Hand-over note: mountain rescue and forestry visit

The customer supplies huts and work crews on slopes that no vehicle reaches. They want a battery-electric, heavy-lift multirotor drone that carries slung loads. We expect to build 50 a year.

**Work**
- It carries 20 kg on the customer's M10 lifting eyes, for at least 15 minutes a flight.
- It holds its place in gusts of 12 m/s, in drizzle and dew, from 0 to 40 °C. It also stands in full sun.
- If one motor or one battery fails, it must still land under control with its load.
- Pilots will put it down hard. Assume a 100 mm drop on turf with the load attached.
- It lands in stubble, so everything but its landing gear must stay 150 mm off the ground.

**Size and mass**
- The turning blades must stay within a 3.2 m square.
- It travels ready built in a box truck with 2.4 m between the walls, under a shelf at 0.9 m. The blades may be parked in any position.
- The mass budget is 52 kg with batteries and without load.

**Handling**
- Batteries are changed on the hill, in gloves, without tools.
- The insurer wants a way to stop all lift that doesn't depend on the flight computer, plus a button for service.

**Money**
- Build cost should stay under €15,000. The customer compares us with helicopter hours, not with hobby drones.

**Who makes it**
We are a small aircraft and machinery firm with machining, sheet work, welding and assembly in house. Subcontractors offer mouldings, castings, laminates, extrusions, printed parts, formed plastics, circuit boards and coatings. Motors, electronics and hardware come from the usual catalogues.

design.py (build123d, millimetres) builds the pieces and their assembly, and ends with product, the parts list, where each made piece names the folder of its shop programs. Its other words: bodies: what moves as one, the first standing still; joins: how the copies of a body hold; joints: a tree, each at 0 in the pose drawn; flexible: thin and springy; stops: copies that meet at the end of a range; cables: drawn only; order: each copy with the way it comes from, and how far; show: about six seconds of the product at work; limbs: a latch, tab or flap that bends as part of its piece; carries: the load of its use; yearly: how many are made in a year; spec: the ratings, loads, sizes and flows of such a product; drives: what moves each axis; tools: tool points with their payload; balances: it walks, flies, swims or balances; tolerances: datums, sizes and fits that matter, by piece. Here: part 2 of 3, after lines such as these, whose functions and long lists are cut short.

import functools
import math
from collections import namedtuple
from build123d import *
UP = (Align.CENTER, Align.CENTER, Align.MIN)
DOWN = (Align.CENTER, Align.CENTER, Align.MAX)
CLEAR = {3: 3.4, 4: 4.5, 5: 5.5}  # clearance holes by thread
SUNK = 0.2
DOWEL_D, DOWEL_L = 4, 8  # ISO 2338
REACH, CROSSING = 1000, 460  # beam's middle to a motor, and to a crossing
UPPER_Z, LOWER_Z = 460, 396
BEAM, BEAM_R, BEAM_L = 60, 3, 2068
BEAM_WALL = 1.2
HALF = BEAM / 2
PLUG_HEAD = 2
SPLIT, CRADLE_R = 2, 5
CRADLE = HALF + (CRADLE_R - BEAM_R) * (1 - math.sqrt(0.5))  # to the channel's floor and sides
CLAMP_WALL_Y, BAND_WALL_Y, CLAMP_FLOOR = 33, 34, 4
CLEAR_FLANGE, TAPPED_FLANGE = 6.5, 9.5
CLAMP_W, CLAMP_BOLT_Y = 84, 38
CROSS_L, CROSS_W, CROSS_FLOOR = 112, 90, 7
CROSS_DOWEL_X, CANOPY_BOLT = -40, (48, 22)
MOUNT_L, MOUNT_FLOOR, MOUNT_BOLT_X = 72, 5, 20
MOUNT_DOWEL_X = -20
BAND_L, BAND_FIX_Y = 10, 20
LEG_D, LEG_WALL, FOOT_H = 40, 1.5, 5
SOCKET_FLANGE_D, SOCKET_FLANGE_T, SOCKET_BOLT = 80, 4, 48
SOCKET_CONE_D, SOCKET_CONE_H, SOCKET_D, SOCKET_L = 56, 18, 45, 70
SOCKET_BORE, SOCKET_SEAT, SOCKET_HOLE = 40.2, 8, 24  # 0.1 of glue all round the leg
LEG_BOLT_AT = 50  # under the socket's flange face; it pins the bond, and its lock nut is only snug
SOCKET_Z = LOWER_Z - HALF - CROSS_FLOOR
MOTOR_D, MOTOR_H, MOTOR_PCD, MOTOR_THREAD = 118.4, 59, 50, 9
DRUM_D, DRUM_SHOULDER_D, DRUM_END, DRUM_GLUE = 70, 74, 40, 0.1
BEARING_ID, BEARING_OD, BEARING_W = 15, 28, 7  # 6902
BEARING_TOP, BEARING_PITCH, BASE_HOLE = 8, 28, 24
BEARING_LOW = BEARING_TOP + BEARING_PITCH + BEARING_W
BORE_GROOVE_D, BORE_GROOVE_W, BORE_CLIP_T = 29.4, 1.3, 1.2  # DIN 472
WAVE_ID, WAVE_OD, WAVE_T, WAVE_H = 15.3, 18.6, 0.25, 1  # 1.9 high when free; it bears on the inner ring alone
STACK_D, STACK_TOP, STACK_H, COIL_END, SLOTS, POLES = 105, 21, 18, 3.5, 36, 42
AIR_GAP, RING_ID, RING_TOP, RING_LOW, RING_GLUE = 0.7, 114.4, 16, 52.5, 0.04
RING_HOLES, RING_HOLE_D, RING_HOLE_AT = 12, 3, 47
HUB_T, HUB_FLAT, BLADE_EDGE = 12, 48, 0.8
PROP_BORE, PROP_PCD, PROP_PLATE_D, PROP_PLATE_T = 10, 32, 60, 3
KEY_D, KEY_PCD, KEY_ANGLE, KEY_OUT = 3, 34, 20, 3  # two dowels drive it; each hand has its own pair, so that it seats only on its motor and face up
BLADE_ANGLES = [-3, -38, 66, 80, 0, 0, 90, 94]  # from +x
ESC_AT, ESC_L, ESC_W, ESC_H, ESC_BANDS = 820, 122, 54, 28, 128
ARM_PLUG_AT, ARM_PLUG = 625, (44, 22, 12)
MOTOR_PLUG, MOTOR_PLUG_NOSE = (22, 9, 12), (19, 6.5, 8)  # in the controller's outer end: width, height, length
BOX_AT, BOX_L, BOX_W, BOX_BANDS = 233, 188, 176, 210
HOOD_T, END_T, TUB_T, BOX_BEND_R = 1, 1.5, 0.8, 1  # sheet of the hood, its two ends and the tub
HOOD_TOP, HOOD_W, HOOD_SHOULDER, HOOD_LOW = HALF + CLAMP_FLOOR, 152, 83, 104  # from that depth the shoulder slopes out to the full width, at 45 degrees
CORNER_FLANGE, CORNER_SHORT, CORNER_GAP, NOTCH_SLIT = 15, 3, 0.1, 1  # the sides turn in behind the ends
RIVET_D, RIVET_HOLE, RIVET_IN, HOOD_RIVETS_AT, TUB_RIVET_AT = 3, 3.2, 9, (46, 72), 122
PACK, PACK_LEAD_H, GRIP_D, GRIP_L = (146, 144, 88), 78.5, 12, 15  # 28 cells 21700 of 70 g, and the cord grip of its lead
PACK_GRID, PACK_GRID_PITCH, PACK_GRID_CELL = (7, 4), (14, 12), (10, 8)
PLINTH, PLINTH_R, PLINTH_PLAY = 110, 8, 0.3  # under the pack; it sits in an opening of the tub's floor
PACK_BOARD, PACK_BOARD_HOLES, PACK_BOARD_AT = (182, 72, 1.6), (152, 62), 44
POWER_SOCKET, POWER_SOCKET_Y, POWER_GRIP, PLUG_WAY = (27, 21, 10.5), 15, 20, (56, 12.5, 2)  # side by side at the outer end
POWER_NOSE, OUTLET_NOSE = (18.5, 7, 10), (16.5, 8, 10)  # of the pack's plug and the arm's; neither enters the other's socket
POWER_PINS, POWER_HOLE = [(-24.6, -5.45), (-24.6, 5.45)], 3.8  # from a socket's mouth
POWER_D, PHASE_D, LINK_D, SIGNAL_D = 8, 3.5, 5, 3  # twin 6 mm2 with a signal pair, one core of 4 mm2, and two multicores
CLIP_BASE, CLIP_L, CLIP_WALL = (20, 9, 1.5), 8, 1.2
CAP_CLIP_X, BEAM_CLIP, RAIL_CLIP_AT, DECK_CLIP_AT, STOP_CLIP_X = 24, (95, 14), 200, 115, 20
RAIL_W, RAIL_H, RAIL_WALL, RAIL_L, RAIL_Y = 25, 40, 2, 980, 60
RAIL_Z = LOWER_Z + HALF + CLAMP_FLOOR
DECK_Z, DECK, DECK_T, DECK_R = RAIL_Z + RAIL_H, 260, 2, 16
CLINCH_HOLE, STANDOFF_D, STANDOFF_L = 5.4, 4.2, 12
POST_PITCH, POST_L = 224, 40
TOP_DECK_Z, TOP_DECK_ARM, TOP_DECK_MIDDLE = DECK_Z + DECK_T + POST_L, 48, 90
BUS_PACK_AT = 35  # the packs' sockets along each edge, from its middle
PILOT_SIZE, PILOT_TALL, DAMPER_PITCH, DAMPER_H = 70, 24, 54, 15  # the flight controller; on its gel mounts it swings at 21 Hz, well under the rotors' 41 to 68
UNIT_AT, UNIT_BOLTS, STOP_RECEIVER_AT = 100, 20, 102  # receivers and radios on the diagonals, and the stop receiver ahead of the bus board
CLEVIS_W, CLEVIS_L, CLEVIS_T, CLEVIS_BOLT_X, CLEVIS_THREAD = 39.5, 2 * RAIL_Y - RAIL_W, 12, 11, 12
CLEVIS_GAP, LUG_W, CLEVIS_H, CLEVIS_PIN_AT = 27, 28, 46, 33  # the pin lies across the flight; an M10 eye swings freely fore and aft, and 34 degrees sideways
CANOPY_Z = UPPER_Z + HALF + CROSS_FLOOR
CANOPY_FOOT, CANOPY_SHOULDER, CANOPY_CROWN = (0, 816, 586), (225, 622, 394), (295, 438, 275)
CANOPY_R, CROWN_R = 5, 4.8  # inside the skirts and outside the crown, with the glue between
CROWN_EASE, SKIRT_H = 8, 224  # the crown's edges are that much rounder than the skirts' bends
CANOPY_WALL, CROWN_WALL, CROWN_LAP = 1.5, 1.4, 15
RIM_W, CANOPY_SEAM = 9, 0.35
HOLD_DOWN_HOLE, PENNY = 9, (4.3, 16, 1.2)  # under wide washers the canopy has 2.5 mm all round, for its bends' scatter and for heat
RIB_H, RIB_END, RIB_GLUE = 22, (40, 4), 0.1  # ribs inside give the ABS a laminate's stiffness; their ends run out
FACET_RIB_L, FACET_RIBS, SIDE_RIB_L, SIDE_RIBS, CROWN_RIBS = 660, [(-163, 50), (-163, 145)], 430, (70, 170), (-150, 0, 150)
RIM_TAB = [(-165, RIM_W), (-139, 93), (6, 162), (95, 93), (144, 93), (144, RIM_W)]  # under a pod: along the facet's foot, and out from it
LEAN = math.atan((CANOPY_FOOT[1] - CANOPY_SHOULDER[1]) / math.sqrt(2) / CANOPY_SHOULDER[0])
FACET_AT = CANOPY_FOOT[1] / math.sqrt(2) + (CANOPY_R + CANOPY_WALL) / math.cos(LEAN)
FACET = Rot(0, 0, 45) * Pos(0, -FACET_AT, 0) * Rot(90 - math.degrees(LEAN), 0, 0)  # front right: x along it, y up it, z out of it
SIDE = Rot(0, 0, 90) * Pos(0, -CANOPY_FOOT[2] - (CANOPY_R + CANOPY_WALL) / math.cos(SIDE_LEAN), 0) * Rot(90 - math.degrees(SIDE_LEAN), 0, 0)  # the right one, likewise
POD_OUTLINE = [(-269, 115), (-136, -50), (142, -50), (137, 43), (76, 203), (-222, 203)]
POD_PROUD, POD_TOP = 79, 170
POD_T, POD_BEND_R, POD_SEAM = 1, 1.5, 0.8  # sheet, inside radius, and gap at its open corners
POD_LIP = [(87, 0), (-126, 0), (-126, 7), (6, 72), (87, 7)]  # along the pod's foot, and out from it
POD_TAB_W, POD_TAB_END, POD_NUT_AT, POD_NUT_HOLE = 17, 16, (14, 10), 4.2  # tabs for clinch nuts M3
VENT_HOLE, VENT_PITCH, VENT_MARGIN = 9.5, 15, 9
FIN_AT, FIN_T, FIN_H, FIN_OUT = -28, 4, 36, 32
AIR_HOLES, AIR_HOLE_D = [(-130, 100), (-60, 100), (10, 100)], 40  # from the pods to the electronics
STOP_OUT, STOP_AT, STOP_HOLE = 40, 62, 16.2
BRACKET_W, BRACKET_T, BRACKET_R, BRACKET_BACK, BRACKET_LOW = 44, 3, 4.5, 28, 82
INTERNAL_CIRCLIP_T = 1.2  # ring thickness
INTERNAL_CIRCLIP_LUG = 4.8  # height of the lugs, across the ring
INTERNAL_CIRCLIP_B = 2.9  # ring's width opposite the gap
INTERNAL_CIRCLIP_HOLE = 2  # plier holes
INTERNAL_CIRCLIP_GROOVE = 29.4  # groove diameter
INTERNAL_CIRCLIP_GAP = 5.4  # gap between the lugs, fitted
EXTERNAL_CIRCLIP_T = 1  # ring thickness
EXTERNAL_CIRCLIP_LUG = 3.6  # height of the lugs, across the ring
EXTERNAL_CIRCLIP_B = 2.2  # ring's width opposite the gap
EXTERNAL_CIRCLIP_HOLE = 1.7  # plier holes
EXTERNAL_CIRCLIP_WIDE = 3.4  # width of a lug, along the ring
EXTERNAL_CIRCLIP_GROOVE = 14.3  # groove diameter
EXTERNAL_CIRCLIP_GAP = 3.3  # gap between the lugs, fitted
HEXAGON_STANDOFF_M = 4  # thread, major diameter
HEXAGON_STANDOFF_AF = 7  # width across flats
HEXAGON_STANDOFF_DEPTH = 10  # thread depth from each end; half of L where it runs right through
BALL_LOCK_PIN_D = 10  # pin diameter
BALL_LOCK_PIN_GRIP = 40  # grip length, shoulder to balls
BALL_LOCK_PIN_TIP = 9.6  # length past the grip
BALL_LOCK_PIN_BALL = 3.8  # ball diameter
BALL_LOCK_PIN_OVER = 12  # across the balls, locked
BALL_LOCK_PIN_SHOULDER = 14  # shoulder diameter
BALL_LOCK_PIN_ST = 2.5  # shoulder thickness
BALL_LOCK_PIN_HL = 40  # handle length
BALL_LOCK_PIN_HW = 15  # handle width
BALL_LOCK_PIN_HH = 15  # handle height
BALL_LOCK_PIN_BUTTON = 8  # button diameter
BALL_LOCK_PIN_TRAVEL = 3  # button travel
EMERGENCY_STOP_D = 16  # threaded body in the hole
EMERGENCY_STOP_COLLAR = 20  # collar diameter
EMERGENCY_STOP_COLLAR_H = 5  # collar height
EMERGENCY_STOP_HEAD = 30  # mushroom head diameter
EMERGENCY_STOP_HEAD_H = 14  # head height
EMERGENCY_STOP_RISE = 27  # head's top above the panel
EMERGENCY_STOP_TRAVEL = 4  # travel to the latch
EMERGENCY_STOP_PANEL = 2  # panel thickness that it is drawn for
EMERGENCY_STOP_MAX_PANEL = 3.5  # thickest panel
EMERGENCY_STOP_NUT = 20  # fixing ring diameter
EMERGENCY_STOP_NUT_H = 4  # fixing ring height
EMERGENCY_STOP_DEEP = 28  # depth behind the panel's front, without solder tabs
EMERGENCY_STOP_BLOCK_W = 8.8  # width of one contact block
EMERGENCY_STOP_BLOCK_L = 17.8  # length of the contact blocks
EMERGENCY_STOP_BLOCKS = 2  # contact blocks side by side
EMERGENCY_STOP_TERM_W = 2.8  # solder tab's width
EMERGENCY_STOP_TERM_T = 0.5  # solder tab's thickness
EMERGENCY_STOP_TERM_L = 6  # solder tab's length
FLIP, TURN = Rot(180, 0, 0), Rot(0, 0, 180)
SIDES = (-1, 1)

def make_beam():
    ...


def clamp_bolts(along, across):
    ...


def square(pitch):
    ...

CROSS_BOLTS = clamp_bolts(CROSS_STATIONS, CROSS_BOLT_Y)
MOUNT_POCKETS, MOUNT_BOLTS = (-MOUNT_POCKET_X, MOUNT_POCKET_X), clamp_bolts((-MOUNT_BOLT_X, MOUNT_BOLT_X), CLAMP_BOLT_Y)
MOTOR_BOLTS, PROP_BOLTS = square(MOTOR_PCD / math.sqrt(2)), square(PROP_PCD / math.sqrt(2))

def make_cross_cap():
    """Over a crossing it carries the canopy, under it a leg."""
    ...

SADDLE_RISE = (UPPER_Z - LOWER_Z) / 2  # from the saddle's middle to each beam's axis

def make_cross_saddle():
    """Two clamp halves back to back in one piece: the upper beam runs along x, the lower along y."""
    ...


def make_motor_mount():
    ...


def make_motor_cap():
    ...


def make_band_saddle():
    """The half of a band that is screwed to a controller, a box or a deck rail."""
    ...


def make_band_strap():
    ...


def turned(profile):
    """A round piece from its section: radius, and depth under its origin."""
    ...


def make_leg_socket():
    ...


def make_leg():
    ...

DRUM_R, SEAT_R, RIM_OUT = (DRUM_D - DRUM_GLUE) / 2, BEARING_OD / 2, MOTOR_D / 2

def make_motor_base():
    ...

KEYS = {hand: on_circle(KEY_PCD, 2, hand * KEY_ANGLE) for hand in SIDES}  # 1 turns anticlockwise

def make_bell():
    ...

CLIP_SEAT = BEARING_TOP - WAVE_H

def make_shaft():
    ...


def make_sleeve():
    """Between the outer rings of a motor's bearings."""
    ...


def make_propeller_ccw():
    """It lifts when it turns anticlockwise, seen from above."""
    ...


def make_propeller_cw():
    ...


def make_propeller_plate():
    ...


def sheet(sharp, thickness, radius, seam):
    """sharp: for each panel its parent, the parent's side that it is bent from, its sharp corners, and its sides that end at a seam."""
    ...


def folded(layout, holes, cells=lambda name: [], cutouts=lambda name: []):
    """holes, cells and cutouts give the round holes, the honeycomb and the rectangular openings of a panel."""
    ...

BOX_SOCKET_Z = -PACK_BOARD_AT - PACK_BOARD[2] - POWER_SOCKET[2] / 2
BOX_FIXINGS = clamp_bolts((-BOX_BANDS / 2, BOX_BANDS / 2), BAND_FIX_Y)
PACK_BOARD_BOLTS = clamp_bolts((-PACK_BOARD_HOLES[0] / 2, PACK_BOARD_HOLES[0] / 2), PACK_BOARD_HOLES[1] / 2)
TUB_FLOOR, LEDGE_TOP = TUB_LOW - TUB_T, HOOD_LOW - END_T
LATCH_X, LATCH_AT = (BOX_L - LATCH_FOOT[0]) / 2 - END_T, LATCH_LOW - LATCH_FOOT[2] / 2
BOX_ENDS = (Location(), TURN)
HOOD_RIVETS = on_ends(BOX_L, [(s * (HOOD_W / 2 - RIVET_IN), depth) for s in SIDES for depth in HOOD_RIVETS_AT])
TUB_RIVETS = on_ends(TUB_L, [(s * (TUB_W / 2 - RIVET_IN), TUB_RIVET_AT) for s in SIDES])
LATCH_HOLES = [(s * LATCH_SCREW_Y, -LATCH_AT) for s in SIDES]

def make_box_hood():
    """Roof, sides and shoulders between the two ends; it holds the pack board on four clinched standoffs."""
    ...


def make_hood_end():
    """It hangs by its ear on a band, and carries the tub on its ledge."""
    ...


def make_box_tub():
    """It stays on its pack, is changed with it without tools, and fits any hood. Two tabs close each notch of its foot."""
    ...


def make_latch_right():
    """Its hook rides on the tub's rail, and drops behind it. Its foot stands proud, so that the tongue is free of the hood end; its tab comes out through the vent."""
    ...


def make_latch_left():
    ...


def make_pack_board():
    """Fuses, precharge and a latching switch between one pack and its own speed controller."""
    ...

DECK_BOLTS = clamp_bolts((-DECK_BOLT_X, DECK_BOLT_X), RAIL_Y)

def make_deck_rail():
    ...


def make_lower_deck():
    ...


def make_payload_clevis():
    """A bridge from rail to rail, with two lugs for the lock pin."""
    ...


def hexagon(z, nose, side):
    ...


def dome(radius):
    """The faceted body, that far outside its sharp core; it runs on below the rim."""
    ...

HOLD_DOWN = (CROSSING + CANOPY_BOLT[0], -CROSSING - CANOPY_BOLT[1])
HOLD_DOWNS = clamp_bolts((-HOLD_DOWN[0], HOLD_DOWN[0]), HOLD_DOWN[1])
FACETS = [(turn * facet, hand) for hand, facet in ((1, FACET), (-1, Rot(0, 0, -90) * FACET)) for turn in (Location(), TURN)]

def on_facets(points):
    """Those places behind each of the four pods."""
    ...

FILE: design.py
def make_canopy_crown():
    """Its edge laps inside the skirts."""
    with BuildPart() as crown:
        add(dome(CROWN_R))
        add(dome(CROWN_R - CROWN_WALL), mode=Mode.SUBTRACT)
        split(bisect_by=Plane.XY.offset(CANOPY_SHOULDER[0] - CROWN_LAP))
    return crown.part


def rib_corners(length):
    """Along the panel, and in from it."""
    x, (run, end) = length / 2, RIB_END
    return [(-x, 0), (x, 0), (x, end), (x - run, RIB_H), (run - x, RIB_H), (-x, end)]


def crown_rib_corners():
    """An arch across the crown's flat top and down both its slopes: x and z."""
    slope = math.atan2(CANOPY_CROWN[0] - CANOPY_SHOULDER[0], CANOPY_SHOULDER[2] - CANOPY_CROWN[2])
    knee, down, out = Vector(CANOPY_CROWN[2], CANOPY_CROWN[0]), Vector(math.cos(slope), -math.sin(slope)), Vector(math.sin(slope), math.cos(slope))
    mitre, skin = Vector(math.tan(slope / 2), 1), CROWN_R - CROWN_WALL - RIB_GLUE
    foot = Vector(CANOPY_SHOULDER[2], CANOPY_SHOULDER[0]) + out * skin - down * CROWN_EASE
    side = [knee + mitre * (skin - RIB_H), foot - out * RIB_H - down * RIB_END[0], foot - out * RIB_END[1], foot,
            knee + mitre * skin + down * CROWN_EASE, knee + mitre * skin - Vector(CROWN_EASE, 0)]
    return [(at.X, at.Y) for at in side] + [(-at.X, at.Y) for at in reversed(side)]


def flat_rib(corners):
    with BuildPart() as rib:
        with BuildSketch():
            Polygon(*corners, align=None)
        extrude(amount=CANOPY_WALL / 2, both=True)
    return rib.part


def make_facet_rib():
    return flat_rib(rib_corners(FACET_RIB_L))


def make_side_rib():
    return flat_rib(rib_corners(SIDE_RIB_L))


def make_crown_rib():
    return flat_rib(crown_rib_corners())


def skirt_ring(z):
    """The corners of the skirts at that height, from the nose anticlockwise."""
    out, flare = CANOPY_R + CANOPY_WALL / 2, (CANOPY_FOOT[2] - CANOPY_SHOULDER[2]) / CANOPY_SHOULDER[0]
    nose = CANOPY_FOOT[1] + math.sqrt(2) * (out / math.cos(LEAN) - z * math.tan(LEAN))
    return [Vector(corner) for corner in hexagon(z, nose, CANOPY_FOOT[2] + out * math.hypot(1, flare) - z * flare)]


@functools.cache
def skirt_sheet():
    foot, top = skirt_ring(CANOPY_WALL / 2), skirt_ring(SKIRT_H)
    sharp = {"right facet": (None, None, [foot[0], foot[1], top[1], top[0]], ()), "left facet": ("right facet", 3, [foot[0], top[0], top[5], foot[5]], [2]),
             "side": ("right facet", 1, [top[1], foot[1], foot[2], top[2]], [2])}
    for name, side, a, b, hand in (("right facet", 0, foot[0], foot[1], 1), ("left facet", 3, foot[5], foot[0], -1), ("side", 1, foot[1], foot[2], 0)):
        along = (b - a).normalized()
        out, middle = along.cross(Vector(0, 0, 1)), a - along * a.dot(along)
        tab = [middle + along * hand * u + out * reach for u, reach in RIM_TAB[::hand]] if hand else []
        sharp["rim of the " + name] = name, side, [b, a, a + out * RIM_W, *tab, b + out * RIM_W], ()
    return sheet(sharp, CANOPY_WALL, CANOPY_R, CANOPY_SEAM)


def skirt_holes(name):
    """Round holes of a panel: x, y, diameter."""
    plane = skirt_sheet().panels[name].plane
    holes = [(place.position, d) for points, d in ((pod_fixings(), CLEAR[3]), (AIR_HOLES, AIR_HOLE_D)) for place in on_facets(points)] + [(Vector(at), HOLD_DOWN_HOLE) for at in HOLD_DOWNS]
    local = [(plane.to_local_coords(at), d) for at, d in holes]
    return [(at.X, at.Y, d) for at, d in local if abs(at.Z) < CANOPY_WALL and at.Y > 0]


def make_canopy_skirt():
    """The nose and the right side; turned round, the tail and the left side."""
    return folded(skirt_sheet(), skirt_holes)


POD_FOOT = Rot(0, 0, 45) * Pos(0, -FACET_AT - POD_PROUD / math.cos(LEAN) + (CANOPY_WALL + POD_T / 2) * math.tan(LEAN), CANOPY_WALL + POD_T / 2)


def pod_edge(corner, toward=None, z=None):
    """Both ends of an edge that runs from the outer face to the canopy: at a corner of the outline, or where the side from there passes that height."""
    (u0, w0), ends = POD_OUTLINE[corner], []
    for out in (POD_PROUD, POD_T / 2):
        u, w = u0, w0
        if z:
            (u1, w1), w = POD_OUTLINE[toward], (z - out * math.sin(LEAN)) / math.cos(LEAN)
            u += (u1 - u0) * (w - w0) / (w1 - w0)
        ends.append((FACET * Pos(u, w, out)).position)
    return ends


@functools.cache
def pod_sheet():
    edges = [pod_edge(0), pod_edge(0, 1, POD_FOOT.position.Z), pod_edge(3, 2, POD_FOOT.position.Z), pod_edge(3), pod_edge(3, 4, POD_TOP), pod_edge(0, 5, POD_TOP)]
    sharp = {"face": (None, None, [outer for outer, _ in edges], ())}
    for side, name in ((0, "intake"), (2, "heel"), (3, "outlet"), (4, "top"), (5, "brow")):
        a, b = edges[side], edges[(side + 1) % 6]
        sharp[name] = "face", side, [b[0], a[0], a[1], b[1]], (1, 3)
    sharp["lip"] = "face", 1, [(POD_FOOT * Pos(along, -out)).position for along, out in POD_LIP], ()
    for name in ("intake", "outlet"):
        a, b = sharp[name][2][2:]
        along = (b - a).normalized()
        inward = Plane(FACET).z_dir.cross(along) * POD_TAB_W
        a, b = a + along * POD_TAB_END, b - along * POD_TAB_END
        sharp[name + " tab"] = name, 2, [b, a, a + inward, b + inward], ()
    return sheet(sharp, POD_T, POD_BEND_R, POD_SEAM)


def vent_holes(name):
    """A honeycomb on the three perforated panels."""
    corners, row_pitch = pod_sheet().panels[name].corners, VENT_PITCH * math.sqrt(3) / 2
    grid = [Vector((k + row % 2 / 2) * VENT_PITCH - 5, POD_PROUD / 2 + row * row_pitch) for row in range(-2, 3) for k in range(-5, 16)]
    inside = lambda p: all((b - a).normalized().cross(p - a).Z >= VENT_MARGIN for a, b in zip(corners, corners[1:] + corners[:1]))
    return [(p.X, p.Y) for p in grid if inside(p)] if name in ("intake", "brow", "outlet") else []


def pod_holes(name):
    """Round holes of a panel: x, y, diameter."""
    panel = pod_sheet().panels[name]
    if name == "lip":
        at = panel.plane.to_local_coords(Vector(*HOLD_DOWN))
        return [(at.X, at.Y, HOLD_DOWN_HOLE)]
    return [(x, POD_NUT_AT[1], POD_NUT_HOLE) for x in (panel.span[0] + POD_NUT_AT[0], panel.span[1] - POD_NUT_AT[0])] if name.endswith("tab") else []


def pod_fixings():
    """Where its four screws pass the canopy's facet."""
    places = [pod_sheet().panels[name].plane.from_local_coords((x, y, 0)) for name in ("intake tab", "outlet tab") for x, y, _ in pod_holes(name)]
    return [tuple(Plane(FACET).to_local_coords(place))[:2] for place in places]


@functools.cache
def make_pod_right():
    """The vent housing at the front right and the rear left, with the lip that covers the crossing."""
    return folded(pod_sheet(), pod_holes, vent_holes)


def make_pod_left():
    with BuildPart() as pod:
        mirror(make_pod_right(), about=Plane.YZ)
    return pod.part


def fin_corners():
    """Out from the pod's foot, and up from its lip; the heel is cut away for the bend."""
    return [(3, 0), (FIN_OUT, 0), (FIN_OUT, 1), (1 - FIN_H * math.tan(LEAN), FIN_H), (-FIN_H * math.tan(LEAN), FIN_H), (-3 * math.tan(LEAN), 3)]


def make_pod_fin():
    """It braces the lip beside the canopy's screw."""
    with BuildPart() as fin:
        with BuildSketch():
            Polygon(*fin_corners(), align=None)
        extrude(amount=FIN_T / 2, both=True)
    return fin.part


# ---------------------------------------------------------------- stop bracket

@functools.cache
def bracket_sheet():
    x, y, z = BRACKET_W / 2, STOP_OUT - BRACKET_T / 2, -HALF - CLAMP_FLOOR - BRACKET_T / 2
    foot = [Vector(x, y, z), Vector(-x, y, z), Vector(-x, -BRACKET_BACK, z), Vector(x, -BRACKET_BACK, z)]
    panel = [foot[1], foot[0], Vector(x, y, -BRACKET_LOW), Vector(-x, y, -BRACKET_LOW)]
    return sheet({"foot": (None, None, foot, ()), "panel": ("foot", 0, panel, ())}, BRACKET_T, BRACKET_R, 0)


def bracket_holes(name):
    """Round holes of a panel: x, y, diameter."""
    places, d = {"foot": (clamp_bolts([0], BAND_FIX_Y), CLEAR[3]), "panel": ([(0, STOP_OUT, -STOP_AT)], STOP_HOLE)}[name]
    return [(*tuple(bracket_sheet().panels[name].plane.to_local_coords(Vector(at)))[:2], d) for at in places]


def make_stop_bracket():
    return folded(bracket_sheet(), bracket_holes)


# ---------------------------------------------------------------- bought parts

def screw(head, d, length, key):
    """head: its section, from the shank outward and back to the axis; key: across the flats of its socket."""
    tip, top = 0.12 * d, -head[-1][1]
    with BuildPart() as part:
        add(turned([(0, length), (d / 2 - tip, length), (d / 2, length - tip), *head]))
        with BuildSketch(Plane.XY.offset(top)):
            RegularPolygon(key / 2, 6, major_radius=False)
        extrude(amount=-0.4 * d, mode=Mode.SUBTRACT)
    return part.part


def make_cap_screw(d, length):  # ISO 4762
    r, key = {4: (3.5, 3), 5: (4.25, 4)}[d]
    return screw([(d / 2, 0), (r, 0), (r, -0.9 * d), (r - 0.1 * d, -d), (0, -d)], d, length, key)


def make_button_screw(d, length):  # ISO 7380
    r, key = 0.95 * d, {3: 2, 4: 2.5}[d]
    return screw([(d / 2, 0), (r, 0), (r, -0.1 * d), (0.8 * r, -0.35 * d), (0.42 * r, -0.55 * d), (0, -0.55 * d)], d, length, key)


def make_sunk_screw(d, length):  # ISO 10642
    return screw([(d / 2, 0.62 * d), (1.12 * d, 0), (0, 0)], d, length, {3: 2, 4: 2.5}[d])


def make_rivet(grip):  # solid, as set
    head = [(RIVET_D / 2, 0), (2.6, 0), (2.1, 0.9), (1.2, 1.55), (0, 1.8)]
    return turned([(r, -high) for r, high in reversed(head)] + [(r, grip + high) for r, high in head])


def make_tapping_screw():  # 2.9 x 6.5, pan head
    return turned([(0, 6.5), (0.3, 6.5), (1.45, 4.2), (1.45, 0), (2.75, 0), (2.75, -1.4), (1.8, -2.4), (0, -2.4)])


def make_lock_nut(d):  # ISO 10511
    flats, body, tall = {3: (5.5, 2.4, 4), 4: (7, 3.2, 5)}[d]
    with BuildPart() as nut:
        with BuildSketch():
            RegularPolygon(flats / 2, 6, major_radius=False)
        extrude(amount=body)
        Cylinder(0.46 * flats, tall, align=UP)
        Hole(d / 2)
    return nut.part


def make_ring(inner, outer, top, low):
    """Washers, standoffs and bearing rings: a plain ring between two depths."""
    return turned([(inner / 2, top), (outer / 2, top), (outer / 2, low), (inner / 2, low)])


def make_outer_ring():  # 6902-2RS, with its balls and its two sunk seals
    seal, land, sunk = 9.8, 12.2, 0.4
    return turned([(seal, -sunk), (land, -sunk), (land, 0), (SEAT_R, 0), (SEAT_R, -BEARING_W), (land, -BEARING_W), (land, sunk - BEARING_W), (seal, sunk - BEARING_W)])


def make_clinch_nut(d, shank, body, tall):
    return turned([(d / 2, 0.9), (shank / 2, 0.9), (shank / 2, 0), (body / 2, 0), (body / 2, -tall), (d / 2, -tall)])


def make_dowel(d):
    with BuildPart() as dowel:
        Cylinder(d / 2, DOWEL_L, align=UP)
        chamfer(dowel.edges().filter_by(GeomType.CIRCLE), d / 10)
    return dowel.part


def make_wave_washer():  # at its working height
    wave, turns = (WAVE_H - WAVE_T) / 2, [math.radians(10 * k) for k in range(36)]
    rims = [Edge.make_spline([(d / 2 * math.cos(a), d / 2 * math.sin(a), wave + wave * math.cos(3 * a)) for a in turns], periodic=True) for d in (WAVE_ID, WAVE_OD)]
    with BuildPart() as washer:
        extrude(Face.make_surface_from_curves(*rims), amount=WAVE_T, dir=(0, 0, 1))
    return washer.part


def make_stator():
    yoke, shoe = DRUM_D / 2 + 3, STACK_D / 2 - 1.5
    with BuildPart() as stator:
        with BuildSketch(Plane.XY.offset(-STACK_TOP)):
            Circle(STACK_D / 2)
            Circle(DRUM_D / 2, mode=Mode.SUBTRACT)
            with PolarLocations(yoke + 1, SLOTS, 180 / SLOTS):
                Rectangle(STACK_D, 1, align=(Align.MIN, Align.CENTER), mode=Mode.SUBTRACT)
        extrude(amount=-STACK_H)
        with Locations((0, 0, -STACK_TOP - STACK_H / 2)), PolarLocations((yoke + 1 + shoe) / 2, SLOTS):
            Box(shoe - yoke - 1, 5.4, STACK_H + 2 * COIL_END)  # the coils
    return stator.part


def make_magnet_ring():
    face = STACK_D / 2 + AIR_GAP
    with BuildPart() as ring:
        add(make_ring(RING_ID, MOTOR_D, RING_TOP, RING_LOW))
        with Locations((0, 0, -STACK_TOP)), PolarLocations(face, POLES):
            Box(RING_ID / 2 - face + 0.1, 6, STACK_H, align=(Align.MIN, Align.CENTER, Align.MAX))
        with Locations((0, 0, -RING_HOLE_AT)), PolarLocations(RIM_OUT, RING_HOLES):  # they let out rain
            Cylinder(RING_HOLE_D / 2, 2 * (MOTOR_D - RING_ID), rotation=(0, 90, 0), mode=Mode.SUBTRACT)
    return ring.part


def make_speed_controller():
    with BuildPart() as case:
        Box(ESC_L, ESC_W, ESC_H, align=UP)
        fillet(case.edges().filter_by(Axis.Z), 4)
        chamfer(case.faces().sort_by(Axis.Z)[-1].edges(), 2.5)
        with BuildSketch(Plane.XY.offset(ESC_H - 8)):  # the lid's seam
            Rectangle(ESC_L, ESC_W)
            RectangleRounded(ESC_L - 2, ESC_W - 2, 3, mode=Mode.SUBTRACT)
        extrude(amount=1, mode=Mode.SUBTRACT)
        with BuildSketch(Plane.XY.offset(ESC_H)):  # the lid's sunk panel, and its screws
            RectangleRounded(ESC_L - 28, ESC_W - 14, 3)
            with GridLocations(ESC_L - 16, ESC_W - 16, 2, 2):
                Circle(2.5)
        extrude(amount=-1, mode=Mode.SUBTRACT)
        with Locations(*[(0, s * ESC_W / 2, 8) for s in SIDES]):  # the lamp's windows
            Box(12, 2, 5, mode=Mode.SUBTRACT)
        Box(ESC_BANDS + BAND_L, ESC_W - 6, 7, align=UP)
        with Locations(*[(x, y, 7) for x, y in clamp_bolts((-ESC_BANDS / 2, ESC_BANDS / 2), BAND_FIX_Y)]):
            Hole(3 / 2, 7)  # M3
        extrude(Plane.YZ.offset(ESC_L / 2) * Pos(0, ESC_H / 2) * keyed(*MOTOR_PLUG_NOSE[:2]), amount=-MOTOR_PLUG_NOSE[2], mode=Mode.SUBTRACT)
    return case.part


def make_arm_plug():
    with BuildPart() as plug:
        Box(*ARM_PLUG, align=UP)
        fillet(plug.edges().filter_by(Axis.X), 4)
        with Locations((0, 0, ARM_PLUG[2])):
            Box(1, ARM_PLUG[1], 2, mode=Mode.SUBTRACT)  # where its halves part
    return plug.part


def keyed(width, height):
    """The outline of a plug, across y and z: one side has its corners cut, so that it mates one way only."""
    with BuildSketch() as outline:
        Rectangle(width, height)
        chamfer(outline.vertices().group_by(Axis.X)[-1], height / 4)
    return outline.sketch


def make_socket(nose):
    """Its mouth lies at x = 0 and looks along +x."""
    with BuildPart() as socket:
        Box(*POWER_SOCKET, align=(Align.MAX, Align.CENTER, Align.CENTER))
        extrude(Plane.YZ * keyed(*nose[:2]), amount=-nose[2], mode=Mode.SUBTRACT)
        with Locations(*POWER_PINS):
            Cylinder(POWER_HOLE / 2 - 0.15, POWER_SOCKET[2] / 2 + 3.5, align=DOWN)
    return socket.part


def make_plug(grip, nose):
    """grip and nose: width, height and length."""
    with BuildPart() as plug:
        extrude(Plane.YZ * keyed(*grip[:2]), amount=grip[2])
        extrude(Plane.YZ * keyed(*nose[:2]), amount=-nose[2])
    return plug.part


def clip_height(d):
    return CLIP_BASE[2] + d / 2


def make_cable_clip(d):
    """It sticks on z = 0, and holds a lead of that diameter along x."""
    with BuildPart() as clip:
        with BuildSketch(Plane.YZ):
            with Locations((0, clip_height(d))):
                Circle(d / 2 + CLIP_WALL)
                Circle(d / 2, mode=Mode.SUBTRACT)
                Rectangle(0.4 * d, d, align=(Align.CENTER, Align.MIN), mode=Mode.SUBTRACT)
        extrude(amount=CLIP_L / 2, both=True)
        Box(*CLIP_BASE[:2], CLIP_BASE[2] - 0.2, align=UP)
    return clip.part


def make_cord_grip():
    """The boot through which a pack's lead leaves it, along +z."""
    return turned([(POWER_D / 2, 0), (GRIP_D / 2, 0), (GRIP_D / 2, -4), (POWER_D / 2 + 1, -GRIP_L), (POWER_D / 2, -GRIP_L)])


def make_pack():
    with BuildPart() as pack:
        Box(*PACK, align=UP)
        fillet(pack.edges(), 3)
        with BuildSketch():
            RectangleRounded(PLINTH, PLINTH, PLINTH_R)
        extrude(amount=-TUB_T)
        for s in SIDES:  # the cell holders' grid at both ends
            with BuildSketch(Plane((s * PACK[0] / 2, 0, PACK_LEAD_H), x_dir=(0, s, 0), z_dir=(s, 0, 0))):
                with GridLocations(*PACK_GRID_PITCH, *PACK_GRID, align=(Align.CENTER, Align.MAX)):
                    Rectangle(*PACK_GRID_CELL)
                Rectangle(*PACK_GRID_PITCH, mode=Mode.SUBTRACT)  # the lead's place
            extrude(amount=-3, mode=Mode.SUBTRACT)
    return pack.part


def tube_outline(size, corner, inset, z):
    with BuildSketch(Plane.XY.offset(z)) as outline:
        if corner:
            RectangleRounded(size - 2 * inset, size - 2 * inset, max(corner - inset, 0.5))
        else:
            Circle(size / 2 - inset)
    return outline.sketch


def tube_plug(size, corner, wall, head, deep):
    """A plug for a square tube with that corner radius, or a round one, with its ribs squeezed to the bore; its head stands on the tube's end at z = 0."""
    with BuildPart() as plug:
        extrude(tube_outline(size, corner, 0, 0), amount=head)
        chamfer(plug.faces().sort_by(Axis.Z)[-1].edges(), head / 3)
        extrude(tube_outline(size, corner, wall + 1.2, 0), amount=-deep)
        for k in range(4):
            extrude(tube_outline(size, corner, wall, -deep * (k + 1) / 4.6), amount=0.9)
        extrude(tube_outline(size, corner, wall + 2.8, 0), amount=-deep, mode=Mode.SUBTRACT)
    return plug.part


def make_beam_plug():
    return tube_plug(BEAM, BEAM_R, BEAM_WALL, PLUG_HEAD, 17)


def make_foot():
    return tube_plug(LEG_D, 0, LEG_WALL, FOOT_H, 13)


def make_damper():
    with BuildPart() as damper:
        Cylinder(5, DAMPER_H, align=UP)
        with Locations((0, 0, DAMPER_H / 2)):
            Cylinder(2, DAMPER_H + 20)  # studs M4
    return damper.part


def make_flight_controller():
    with BuildPart() as case:
        Box(PILOT_SIZE, PILOT_SIZE, PILOT_TALL, align=UP)
        fillet(case.edges().filter_by(Axis.Z), 4)
        chamfer(case.faces().sort_by(Axis.Z)[-1].edges(), 2)
        with Locations(*[Pos(x, y) * FLIP for x, y in square(DAMPER_PITCH)]):
            Hole(4 / 2, 12)  # M4
    return case.part


def make_receiver():
    """Satellite receiver and compass on its mast, well above the power leads."""
    with BuildPart() as unit:
        add(turned([(0, 0), (16, 0), (16, -8), (4, -12), (4, -170), (34, -170), (34, -182), (28, -188), (0, -188)]))
        with Locations(*[Pos(s * UNIT_BOLTS / 2, 0) * FLIP for s in SIDES]):
            Hole(3 / 2, 6)  # M3
    return unit.part


def make_radio():
    with BuildPart() as unit:
        Box(56, 36, 16, align=UP)
        fillet(unit.edges().filter_by(Axis.Z), 3)
        with Locations((20, 0, 16)):
            Cylinder(4, 110, align=UP)  # aerial
        with Locations(*[Pos(s * UNIT_BOLTS / 2, 0) * FLIP for s in SIDES]):
            Hole(3 / 2, 6)  # M3
    return unit.part


def make_internal_circlip_ring():
    outer = INTERNAL_CIRCLIP_GROOVE / 2  # it presses on the groove's floor
    reach, across = outer - INTERNAL_CIRCLIP_LUG + INTERNAL_CIRCLIP_HOLE, INTERNAL_CIRCLIP_GAP / 2 + INTERNAL_CIRCLIP_HOLE  # a plier hole from the middle of the ring, and of the gap
    turn = math.asin(across / reach)
    with BuildPart() as ring:
        with BuildSketch() as flat:
            Circle(outer + INTERNAL_CIRCLIP_B)
            with Locations((0, -0.2 * INTERNAL_CIRCLIP_B)):
                Circle(outer - 0.8 * INTERNAL_CIRCLIP_B, mode=Mode.SUBTRACT)  # off centre: the ring thins towards its lugs
            with Locations(Location((0, 0, 0), (0, 0, math.degrees(turn)))):
                with Locations((-INTERNAL_CIRCLIP_GAP / 4, -outer)):
                    Rectangle(2 * INTERNAL_CIRCLIP_HOLE + INTERNAL_CIRCLIP_GAP / 2, 2 * INTERNAL_CIRCLIP_LUG)
            mirror(about=Plane.YZ)
            Circle(outer, mode=Mode.INTERSECT)
            Rectangle(INTERNAL_CIRCLIP_GAP, 2 * outer, align=(Align.CENTER, Align.MAX), mode=Mode.SUBTRACT)
            fillet(flat.vertices(), 0.2 * INTERNAL_CIRCLIP_B)
            with Locations(*[(side * across, -reach * math.cos(turn)) for side in (-1, 1)]):
                Circle(INTERNAL_CIRCLIP_HOLE / 2, mode=Mode.SUBTRACT)  # for the pliers
        extrude(amount=INTERNAL_CIRCLIP_T)
    return ring.part


def make_external_circlip_ring():
    inner = EXTERNAL_CIRCLIP_GROOVE / 2  # it sits on the groove's floor
    across = EXTERNAL_CIRCLIP_GAP / 2 + EXTERNAL_CIRCLIP_WIDE / 2  # from the middle to a plier hole
    with BuildPart() as ring:
        with BuildSketch() as flat:
            with Locations((0, 0.2 * EXTERNAL_CIRCLIP_B)):
                Circle(inner + 0.8 * EXTERNAL_CIRCLIP_B)  # off centre: the ring thins towards its lugs
            with Locations((-across, -0.6 * inner), (across, -0.6 * inner)):
                Rectangle(EXTERNAL_CIRCLIP_WIDE, inner + EXTERNAL_CIRCLIP_LUG, align=(Align.CENTER, Align.MAX))
            Circle(inner + EXTERNAL_CIRCLIP_LUG, mode=Mode.INTERSECT)
            Circle(inner, mode=Mode.SUBTRACT)
            Rectangle(EXTERNAL_CIRCLIP_GAP, inner + 2 * EXTERNAL_CIRCLIP_LUG, align=(Align.CENTER, Align.MAX), mode=Mode.SUBTRACT)
            fillet(flat.vertices(), 0.15 * EXTERNAL_CIRCLIP_B)
            down = math.sqrt((inner + EXTERNAL_CIRCLIP_LUG - EXTERNAL_CIRCLIP_HOLE) ** 2 - across**2)
            with Locations((-across, -down), (across, -down)):
                Circle(EXTERNAL_CIRCLIP_HOLE / 2, mode=Mode.SUBTRACT)  # for the pliers
        extrude(amount=EXTERNAL_CIRCLIP_T)
    return ring.part


def make_hexagon_standoff_standoff():
    up = (Align.CENTER, Align.CENTER, Align.MIN)
    with BuildPart() as standoff:
        Cylinder(0.59 * HEXAGON_STANDOFF_AF, POST_L, align=up)
        chamfer(standoff.edges().filter_by(GeomType.CIRCLE), 0.08 * HEXAGON_STANDOFF_AF)  # turned ends, which cut the hexagon's corners
        with BuildSketch():
            RegularPolygon(HEXAGON_STANDOFF_AF / 2, 6, major_radius=False, rotation=30)
        extrude(amount=POST_L, mode=Mode.INTERSECT)
        with Locations((0, 0, 0), (0, 0, POST_L - HEXAGON_STANDOFF_DEPTH)):
            Cylinder(HEXAGON_STANDOFF_M / 2, HEXAGON_STANDOFF_DEPTH, align=up, mode=Mode.SUBTRACT)  # threads, at their major diameter
    return standoff.part


def make_ball_lock_pin_pin():
    up, down = (Align.CENTER, Align.CENTER, Align.MIN), (Align.CENTER, Align.CENTER, Align.MAX)
    with BuildPart() as pin:
        Cylinder(BALL_LOCK_PIN_D / 2, BALL_LOCK_PIN_GRIP + BALL_LOCK_PIN_TIP, align=down)
        chamfer(pin.edges().sort_by(Axis.Z)[0], 0.15 * BALL_LOCK_PIN_D)
        Cylinder(BALL_LOCK_PIN_SHOULDER / 2, BALL_LOCK_PIN_ST, align=up)
        Cylinder(BALL_LOCK_PIN_D / 2, BALL_LOCK_PIN_ST + BALL_LOCK_PIN_HH / 2, align=up)  # the stem, fast in the handle
        side = BALL_LOCK_PIN_OVER / 2 - BALL_LOCK_PIN_BALL / 2
        with Locations((side, 0, -BALL_LOCK_PIN_GRIP - BALL_LOCK_PIN_BALL / 2), (-side, 0, -BALL_LOCK_PIN_GRIP - BALL_LOCK_PIN_BALL / 2)):
            Sphere(BALL_LOCK_PIN_BALL / 2)
    return pin.part


def make_ball_lock_pin_handle():
    with BuildPart() as handle:
        with BuildSketch(Plane.XY.offset(BALL_LOCK_PIN_ST)):
            RectangleRounded(BALL_LOCK_PIN_HL, BALL_LOCK_PIN_HW, BALL_LOCK_PIN_HW / 2 - 0.01)
        extrude(amount=BALL_LOCK_PIN_HH)
        fillet(handle.faces().sort_by(Axis.Z)[-1].edges() + handle.faces().sort_by(Axis.Z)[0].edges(), 1.5)
        with Locations((0, 0, BALL_LOCK_PIN_ST)):
            Cylinder(BALL_LOCK_PIN_D / 2, BALL_LOCK_PIN_HH, mode=Mode.SUBTRACT)
        with Locations((0, 0, BALL_LOCK_PIN_ST + BALL_LOCK_PIN_HH)):  # the button's pocket
            Cylinder(BALL_LOCK_PIN_BUTTON / 2 + 0.15, 2 * (BALL_LOCK_PIN_TRAVEL + 2.2), mode=Mode.SUBTRACT)
    return handle.part


def make_ball_lock_pin_button():
    with BuildPart() as button:
        with Locations((0, 0, BALL_LOCK_PIN_ST + BALL_LOCK_PIN_HH - 2)):
            Cylinder(BALL_LOCK_PIN_BUTTON / 2, BALL_LOCK_PIN_TRAVEL + 3, align=(Align.CENTER, Align.CENTER, Align.MIN))
        fillet(button.edges().sort_by(Axis.Z)[-1], 0.6)
    return button.part

def make_emergency_stop_body():
    with BuildPart() as body:
        Cylinder(EMERGENCY_STOP_COLLAR / 2, EMERGENCY_STOP_COLLAR_H, align=(Align.CENTER, Align.CENTER, Align.MIN))
        fillet(body.edges().group_by(Axis.Z)[-1], 1.2)
        Cylinder(EMERGENCY_STOP_D / 2, EMERGENCY_STOP_MAX_PANEL + EMERGENCY_STOP_NUT_H + 2, rotation=(180, 0, 0), align=(Align.CENTER, Align.CENTER, Align.MIN))
        with Locations((0, 0, EMERGENCY_STOP_COLLAR_H)):
            Cylinder(0.41 * EMERGENCY_STOP_D + 0.15, 2 * EMERGENCY_STOP_TRAVEL + 2, mode=Mode.SUBTRACT)  # the head's stem slides here
    return body.part


def make_emergency_stop_head():
    with BuildPart() as head:
        with Locations((0, 0, EMERGENCY_STOP_RISE - EMERGENCY_STOP_HEAD_H / 2)):
            Cylinder(EMERGENCY_STOP_HEAD / 2, EMERGENCY_STOP_HEAD_H)
        fillet(head.edges().group_by(Axis.Z)[-1], 0.5 * EMERGENCY_STOP_HEAD_H)
        fillet(head.edges().group_by(Axis.Z)[0], 1.5)
        with Locations((0, 0, EMERGENCY_STOP_COLLAR_H - 0.8)):
            Cylinder(0.41 * EMERGENCY_STOP_D, EMERGENCY_STOP_RISE - EMERGENCY_STOP_COLLAR_H - 2, align=(Align.CENTER, Align.CENTER, Align.MIN))
        with BuildSketch(Plane.XY.offset(EMERGENCY_STOP_RISE)):  # arrows that show the way to turn
            for a in (0, 120, 240):
                SlotArc(CenterArc((0, 0), 0.19 * EMERGENCY_STOP_HEAD, a, 60), 0.035 * EMERGENCY_STOP_HEAD)
            with PolarLocations(0.19 * EMERGENCY_STOP_HEAD, 3):
                RegularPolygon(0.07 * EMERGENCY_STOP_HEAD, 3, rotation=30)
        extrude(amount=-0.7, mode=Mode.SUBTRACT)
    return head.part


def make_emergency_stop_nut():
    with BuildPart() as nut:
        with Locations((0, 0, -EMERGENCY_STOP_PANEL - EMERGENCY_STOP_NUT_H / 2)):
            Cylinder(EMERGENCY_STOP_NUT / 2, EMERGENCY_STOP_NUT_H)
            with PolarLocations(EMERGENCY_STOP_NUT / 2, 12):
                Cylinder(0.05 * EMERGENCY_STOP_NUT, EMERGENCY_STOP_NUT_H, mode=Mode.SUBTRACT)
            Cylinder(EMERGENCY_STOP_D / 2, EMERGENCY_STOP_NUT_H, mode=Mode.SUBTRACT)
    return nut.part


def make_emergency_stop_contacts():
    top = -EMERGENCY_STOP_MAX_PANEL - EMERGENCY_STOP_NUT_H - 2
    with BuildPart() as contacts:
        with Locations((0, 0, top - 3)):
            Box(EMERGENCY_STOP_COLLAR, EMERGENCY_STOP_COLLAR, 6)  # coupling on the body's end
        fillet(contacts.edges().filter_by(Axis.Z), 2)
        with Locations((0, 0, (top - 6 - EMERGENCY_STOP_DEEP) / 2)):
            with GridLocations(EMERGENCY_STOP_BLOCK_W, 0, EMERGENCY_STOP_BLOCKS, 1):
                Box(EMERGENCY_STOP_BLOCK_W - 0.3, EMERGENCY_STOP_BLOCK_L, EMERGENCY_STOP_DEEP + top - 6)
        with Locations((0, 0, -EMERGENCY_STOP_DEEP - EMERGENCY_STOP_TERM_L / 2)):
            with GridLocations(EMERGENCY_STOP_BLOCK_W, EMERGENCY_STOP_BLOCK_L - 1.6 * EMERGENCY_STOP_TERM_W, EMERGENCY_STOP_BLOCKS, 2):
                Box(EMERGENCY_STOP_TERM_W, EMERGENCY_STOP_TERM_T, EMERGENCY_STOP_TERM_L)
    return contacts.part


# ---------------------------------------------------------------- places

# Arms 1 to 8, anticlockwise from the front left. Odd arms have the frame's middle on their left, and their rotors turn anticlockwise.
ARMS = [Rot(0, 0, 90 * (k // 2 - 1)) * Pos(0, SIDES[k % 2] * CROSSING, (LOWER_Z, UPPER_Z)[k // 2 % 2]) for k in range(8)]
INWARD = [-SIDES[k % 2] for k in range(8)]
LOWER_ARMS, UPPER_ARMS = [0, 1, 4, 5], [7, 2, 3, 6]  # in pairs, those that cross
CAPS = [ARMS[k] * Pos(CROSSING, 0) * FLIP for k in LOWER_ARMS] + [ARMS[k] * Pos(CROSSING, 0) for k in UPPER_ARMS]
SOCKETS = [ARMS[k] * Pos(CROSSING, 0, SOCKET_Z - LOWER_Z) for k in LOWER_ARMS]
TIPS = [arm * Pos(REACH, 0) for arm in ARMS]
MOTORS = [tip * Pos(0, 0, -HALF - MOUNT_FLOOR) for tip in TIPS]
ROTORS = [Pos(motor.position) * Rot(0, 0, angle) for motor, angle in zip(MOTORS, BLADE_ANGLES)]
BOXES = [arm * Pos(BOX_AT, 0) for arm in ARMS]
HOOD_TURNS = [TURN if side > 0 else Location() for side in INWARD]  # the long skirt faces the frame's middle
LATCHES = [box * Pos(-s * LATCH_X, 0) * turn for box, turn in zip(BOXES, HOOD_TURNS) for s in SIDES]
LATCH_HANDS = [s * side for side in INWARD for s in SIDES]  # 1 is a right one; each box has one of each
LATCH_SCREWS = [box * end * Pos(BOX_L / 2, y, z) * Rot(0, 90, 0) for box in BOXES for end in BOX_ENDS for y, z in LATCH_HOLES]
CONTROLLER_BANDS = [arm * Pos(ESC_AT + s * ESC_BANDS / 2, 0) for arm in ARMS for s in SIDES]
RAIL_BANDS, REAR_BEAM = [ARMS[k] * Pos(RAIL_Y, 0) for k in (0, 1, 5, 4)], ARMS[3]
BANDS = CONTROLLER_BANDS + [box * Pos(s * BOX_BANDS / 2, 0) * FLIP for box in BOXES for s in SIDES] + RAIL_BANDS + [REAR_BEAM * FLIP]
STOP = REAR_BEAM * Pos(0, STOP_OUT, -STOP_AT) * Rot(-90, 0, 0)
BUS_Z = DECK_Z + STANDOFF_L
DECK_TOP = DECK_Z + DECK_T
STOP_RECEIVER = Pos(0, -STOP_RECEIVER_AT, DECK_TOP) * Rot(0, 0, -90)
PACK_PLUGS, OUTLET_PLUGS = ([box * Pos(PACK_BOARD[0] / 2, s * POWER_SOCKET_Y, BOX_SOCKET_Z) * FLIP for box in BOXES] for s in (1, -1))
RAILS = [turn * Pos(0, RAIL_Y, RAIL_Z + RAIL_H / 2) for turn in (Location(), TURN)]
CLEVIS = Pos(0, 0, RAIL_Z + (RAIL_H + CLEVIS_T) / 2)
LOCK_PIN = CLEVIS * Pos(-CLEVIS_W / 2, 0, -CLEVIS_PIN_AT) * Rot(0, -90, 0) * Rot(0, 0, 90)
ON_SADDLE = [(SPLIT + TAPPED_FLANGE) / 2 * (1 if k in LOWER_ARMS else -1) for k in range(8)]  # the middle of its flange, over an arm's axis
CAP_CLIPS = [tip * Pos(CAP_CLIP_X, 0, HALF + CLAMP_FLOOR) for tip in TIPS]
SADDLE_CLIPS = [arm * Pos(CROSSING, side * CROSS_W / 2, z) * Rot(-90 * side, 0, 0) for arm, side, z in zip(ARMS, INWARD, ON_SADDLE)]
BEAM_CLIPS = [arm * Pos(BEAM_CLIP[0], side * BEAM_CLIP[1], -HALF) * Rot(0, 0, 135 * side) * FLIP for arm, side in zip(ARMS, INWARD)]
DECK_CLIPS = [arm * Pos(BUS_PACK_AT, side * (CROSSING - DECK_CLIP_AT), DECK_TOP - arm.position.Z) * Rot(0, 0, 90 * side) for arm, side in zip(ARMS, INWARD)]
RAIL_CLIPS = [ARMS[k] * Pos(RAIL_Y, INWARD[k] * RAIL_CLIP_AT, DECK_Z - LOWER_Z) * Rot(0, 0, 90 * INWARD[k]) for k in LOWER_ARMS]
STOP_CLIPS = [Pos(0, DECK_CLIP_AT, DECK_TOP) * Rot(0, 0, 90), REAR_BEAM * Pos(STOP_CLIP_X, -HALF) * Rot(90, 0, -90)]
POWER_CLIPS, LINK_CLIPS = CAP_CLIPS + SADDLE_CLIPS, BEAM_CLIPS + DECK_CLIPS + RAIL_CLIPS + STOP_CLIPS
TOP_DECK, CANOPY = Pos(0, 0, TOP_DECK_Z + DECK_T), Pos(0, 0, CANOPY_Z)
ON_EDGE = Pos(0, 0, -CANOPY_WALL - RIB_GLUE) * Rot(-90, 0, 0)  # a rib inside a panel
FACET_RIB_PLACES = [CANOPY * place * ON_EDGE for place in on_facets(FACET_RIBS)]
SIDE_RIB_PLACES = [CANOPY * turn * SIDE * Pos(0, up) * ON_EDGE for turn in (Location(), TURN) for up in SIDE_RIBS]
POD_SCREWS = [CANOPY * place for place in on_facets(pod_fixings())]
FINS = [CANOPY * facet * FACET.inverse() * POD_FOOT * Pos(hand * FIN_AT, -POD_T / 2 * (1 - math.sin(LEAN)) / math.cos(LEAN), POD_T / 2) * Rot(0, 0, -90) * Rot(90, 0, 0) for facet, hand in FACETS]

if __name__ == "__main__":
    beam, cross_cap, cross_saddle, leg_socket, leg = make_beam(), make_cross_cap(), make_cross_saddle(), make_leg_socket(), make_leg()
    motor_mount, motor_cap, band_saddle, band_strap = make_motor_mount(), make_motor_cap(), make_band_saddle(), make_band_strap()
    motor_base, bell, shaft, sleeve, stator, magnet_ring = make_motor_base(), make_bell(), make_shaft(), make_sleeve(), make_stator(), make_magnet_ring()
    propeller_ccw, propeller_cw, propeller_plate = make_propeller_ccw(), make_propeller_cw(), make_propeller_plate()
    hood, tub, pack_board, pack, deck_rail = make_box_hood(), make_box_tub(), make_pack_board(), make_pack(), make_deck_rail()
    hood_end, latch_right, latch_left, hood_standoff = make_hood_end(), make_latch_right(), make_latch_left(), make_ring(3, STANDOFF_D, HOOD_TOP - PACK_BOARD_AT, 0)
    hood_rivet, tub_rivet = make_rivet(END_T + HOOD_T), make_rivet(2 * TUB_T + CORNER_GAP)
    pod_right, pod_left, controller, arm_plug = make_pod_right(), make_pod_left(), make_speed_controller(), make_arm_plug()
    inner_ring, outer_ring = make_ring(BEARING_ID, 19.2, -BEARING_W, 0), make_outer_ring()
    bore_clip, shaft_clip, wave_washer, dowel = make_internal_circlip_ring(), make_external_circlip_ring(), make_wave_washer(), make_dowel(DOWEL_D)
    power_socket, power_plug = make_socket(POWER_NOSE), make_plug((*POWER_SOCKET[1:], POWER_GRIP), POWER_NOSE)
    outlet_socket, outlet_plug = make_socket(OUTLET_NOSE), make_plug((*POWER_SOCKET[1:], POWER_GRIP), OUTLET_NOSE)
    beam_plug, foot, key, power_clip, link_clip = make_beam_plug(), make_foot(), make_dowel(KEY_D), make_cable_clip(POWER_D), make_cable_clip(LINK_D)
    damper, receiver, radio, post, clinch_nut = make_damper(), make_receiver(), make_radio(), make_hexagon_standoff_standoff(), make_clinch_nut(4, CLINCH_HOLE, 7.9, 2)
    skirt, fin, pod_nut = make_canopy_skirt(), make_pod_fin(), make_clinch_nut(3, POD_NUT_HOLE, 6.3, 1.5)
    facet_rib, side_rib, crown_rib = make_facet_rib(), make_side_rib(), make_crown_rib()
    m5x12, m5x16, m4x8, m4x10, m4x16, m4x25, m4x55 = (make_cap_screw(*size) for size in ((5, 12), (5, 16), (4, 8), (4, 10), (4, 16), (4, 25), (4, 55)))
    motor_plug, cord_grip, short_sunk_m3 = make_plug(MOTOR_PLUG, MOTOR_PLUG_NOSE), make_cord_grip(), make_sunk_screw(3, 10)
    sunk_m4, sunk_m3, button_m4, button_m3 = make_sunk_screw(4, 12), make_sunk_screw(3, 12), make_button_screw(4, 10), make_button_screw(3, 6)
    nut_m3, nut_m4, tapping = make_lock_nut(3), make_lock_nut(4), make_tapping_screw()
    penny, standoff = make_ring(*PENNY[:2], -PENNY[2], 0), make_ring(3, STANDOFF_D, -STANDOFF_L, 0)
    bearings = [motor * Pos(0, 0, -BEARING_TOP - BEARING_W - k * BEARING_PITCH) for motor in MOTORS for k in range(2)]
    on_flange = SPLIT / 2 + CLEAR_FLANGE
    under_propeller = -MOTOR_H - HUB_T - PROP_PLATE_T
    assembly = Compound(children=[
        *[arm * beam for arm in ARMS[::2]],  # Beam
        *[arm * Pos(BEAM_L / 2, 0) * Rot(0, 90, 0) * beam_plug for arm in ARMS],  # Beam plug
        *[Pos(socket.position.X, socket.position.Y, LOWER_Z + SADDLE_RISE) * cross_saddle for socket in SOCKETS],  # Cross saddle
        *[cap * cross_cap for cap in CAPS],  # Cross cap
        *[cap * Pos(CROSS_DOWEL_X, 0, HALF - DOWEL_L / 2) * dowel for cap in CAPS],  # Cross dowel
        *[cap * Pos(x, y, on_flange) * m5x16 for cap in CAPS for x, y in CROSS_BOLTS],  # Cross screw
        *[socket * leg_socket for socket in SOCKETS],  # Leg socket
        *[socket * Pos(x, y, -SOCKET_FLANGE_T) * FLIP * m4x10 for socket in SOCKETS for x, y in square(SOCKET_BOLT)],  # Socket screw
        *[socket * Pos(0, 0, -SOCKET_SEAT) * leg for socket in SOCKETS],  # Leg
        *[socket * Pos(SOCKET_D / 2, 0, -LEG_BOLT_AT) * Rot(0, 90, 0) * m4x55 for socket in SOCKETS],  # Leg bolt
        *[socket * Pos(-SOCKET_D / 2, 0, -LEG_BOLT_AT) * Rot(0, -90, 0) * nut_m4 for socket in SOCKETS],  # Leg nut
        *[socket * Pos(0, 0, FOOT_H - SOCKET_Z) * FLIP * foot for socket in SOCKETS],  # Foot
        *[tip * FLIP * motor_mount for tip in TIPS],  # Motor mount
        *[tip * motor_cap for tip in TIPS],  # Motor cap
        *[tip * Pos(MOUNT_DOWEL_X, 0, HALF - DOWEL_L / 2) * dowel for tip in TIPS],  # Motor dowel
        *[tip * Pos(x, y, on_flange) * m4x16 for tip in TIPS for x, y in MOUNT_BOLTS],  # Mount screw
        *[tip * Pos(x, y, -CRADLE - SUNK) * sunk_m4 for tip in TIPS for x, y in MOTOR_BOLTS],  # Motor screw
        *[motor * motor_base for motor in MOTORS],  # Motor base
        *[motor * stator for motor in MOTORS],  # Stator
        *[place * outer_ring for place in bearings],  # Bearing outer ring
        *[place * inner_ring for place in bearings],  # Bearing inner ring
        *[motor * Pos(0, 0, BEARING_W - BEARING_LOW) * sleeve for motor in MOTORS],  # Bearing sleeve
        *[motor * Pos(0, 0, -BEARING_LOW - BORE_CLIP_T) * bore_clip for motor in MOTORS],  # Bore circlip
        *[rotor * shaft for rotor in ROTORS],  # Shaft
        *[rotor * Pos(0, 0, -BEARING_TOP) * wave_washer for rotor in ROTORS],  # Wave washer
        *[rotor * Pos(0, 0, -CLIP_SEAT) * shaft_clip for rotor in ROTORS],  # Shaft circlip
        *[rotor * bell for rotor in ROTORS],  # Bell
        *[rotor * magnet_ring for rotor in ROTORS],  # Magnet ring
        *[rotor * Pos(x, y, -MOTOR_H - KEY_OUT) * key for rotor, hand in zip(ROTORS, INWARD) for x, y in KEYS[hand]],  # Propeller dowel
        *[rotor * Pos(0, 0, -MOTOR_H) * propeller_ccw for rotor in ROTORS[::2]],  # Propeller CCW
        *[rotor * Pos(0, 0, -MOTOR_H) * propeller_cw for rotor in ROTORS[1::2]],  # Propeller CW
        *[rotor * Pos(0, 0, under_propeller) * propeller_plate for rotor in ROTORS],  # Propeller plate
        *[rotor * Pos(x, y, under_propeller) * FLIP * m4x25 for rotor in ROTORS for x, y in PROP_BOLTS],  # Propeller screw
        *[band * band_saddle for band in BANDS],  # Band saddle
        *[band * FLIP * band_strap for band in BANDS],  # Band strap
        *[band * FLIP * Pos(0, s * CLAMP_BOLT_Y, on_flange) * m4x16 for band in BANDS for s in SIDES],  # Band screw
        *[band * Pos(0, s * BAND_FIX_Y, CRADLE + SUNK) * FLIP * short_sunk_m3 for band in CONTROLLER_BANDS for s in SIDES],  # Controller screw
        *[band * Pos(0, s * BAND_FIX_Y, CRADLE + SUNK) * FLIP * sunk_m3 for band in BANDS[len(CONTROLLER_BANDS):] for s in SIDES],  # Saddle screw
        *[arm * Pos(ESC_AT, 0, HALF + CLAMP_FLOOR) * controller for arm in ARMS],  # Speed controller
        *[arm * Pos(ESC_AT + ESC_L / 2, 0, HALF + CLAMP_FLOOR + ESC_H / 2) * motor_plug for arm in ARMS],  # Motor plug
        *[arm * Pos(ARM_PLUG_AT, 0, HALF) * arm_plug for arm in ARMS],  # Arm plug
        *[box * turn * hood for box, turn in zip(BOXES, HOOD_TURNS)],  # Box hood
        *[box * end * hood_end for box in BOXES for end in BOX_ENDS],  # Hood end
        *[box * place * hood_rivet for box in BOXES for place in HOOD_RIVETS],  # Hood rivet
        *[box * Pos(x, y, -HOOD_TOP - END_T) * FLIP * nut_m3 for box in BOXES for x, y in BOX_FIXINGS],  # Hood nut
        *[box * Pos(x, y, -HOOD_TOP) * FLIP * hood_standoff for box in BOXES for x, y in PACK_BOARD_BOLTS],  # Hood standoff
        *[box * Pos(0, 0, -PACK_BOARD_AT) * FLIP * pack_board for box in BOXES],  # Pack board
        *[box * Pos(x, y, -PACK_BOARD_AT - PACK_BOARD[2]) * FLIP * button_m3 for box in BOXES for x, y in PACK_BOARD_BOLTS],  # Pack board screw
        *[box * tub for box in BOXES],  # Box tub
        *[box * place * tub_rivet for box in BOXES for place in TUB_RIVETS],  # Tub rivet
        *[place * latch_right for place, hand in zip(LATCHES, LATCH_HANDS) if hand > 0],  # Tub latch right
        *[place * latch_left for place, hand in zip(LATCHES, LATCH_HANDS) if hand < 0],  # Tub latch left
        *[place * tapping for place in LATCH_SCREWS],  # Latch screw
        *[box * Pos(0, 0, -TUB_FLOOR) * pack for box in BOXES],  # Battery pack
        *[box * Pos(PACK[0] / 2, 0, PACK_LEAD_H - TUB_FLOOR) * Rot(0, 90, 0) * cord_grip for box in BOXES],  # Pack cord grip
        *[place * power_socket for place in PACK_PLUGS],  # Power socket
        *[place * power_plug for place in PACK_PLUGS],  # Power plug
        *[place * outlet_socket for place in OUTLET_PLUGS],  # Outlet socket
        *[place * outlet_plug for place in OUTLET_PLUGS],  # Outlet plug
        *[place * power_clip for place in POWER_CLIPS],  # Power clip
        *[place * link_clip for place in LINK_CLIPS],  # Link clip
        *[rail * deck_rail for rail in RAILS],  # Deck rail
        *[band * Pos(0, s * BAND_FIX_Y, HALF + CLAMP_FLOOR + RAIL_WALL) * nut_m3 for band in RAIL_BANDS for s in SIDES],  # Rail nut
        CLEVIS * make_payload_clevis(),  # Payload clevis-1
        *[rail * Pos(s * CLEVIS_BOLT_X, RAIL_WALL - RAIL_W / 2) * Rot(-90, 0, 0) * m5x12 for rail in RAILS for s in SIDES],  # Clevis screw
        LOCK_PIN * make_ball_lock_pin_pin(),  # Ball lock pin-1
        LOCK_PIN * make_ball_lock_pin_handle(),  # Lock pin handle-1
        LOCK_PIN * make_ball_lock_pin_button(),  # Lock pin button-1
        Pos(0, 0, DECK_Z) * make_lower_deck(),  # Lower deck-1
        *[Pos(x, y, DECK_TOP) * clinch_nut for x, y in DECK_BOLTS],  # Clinch nut
        *[Pos(x, y, DECK_Z - RAIL_WALL) * FLIP * m4x8 for x, y in DECK_BOLTS],  # Deck screw
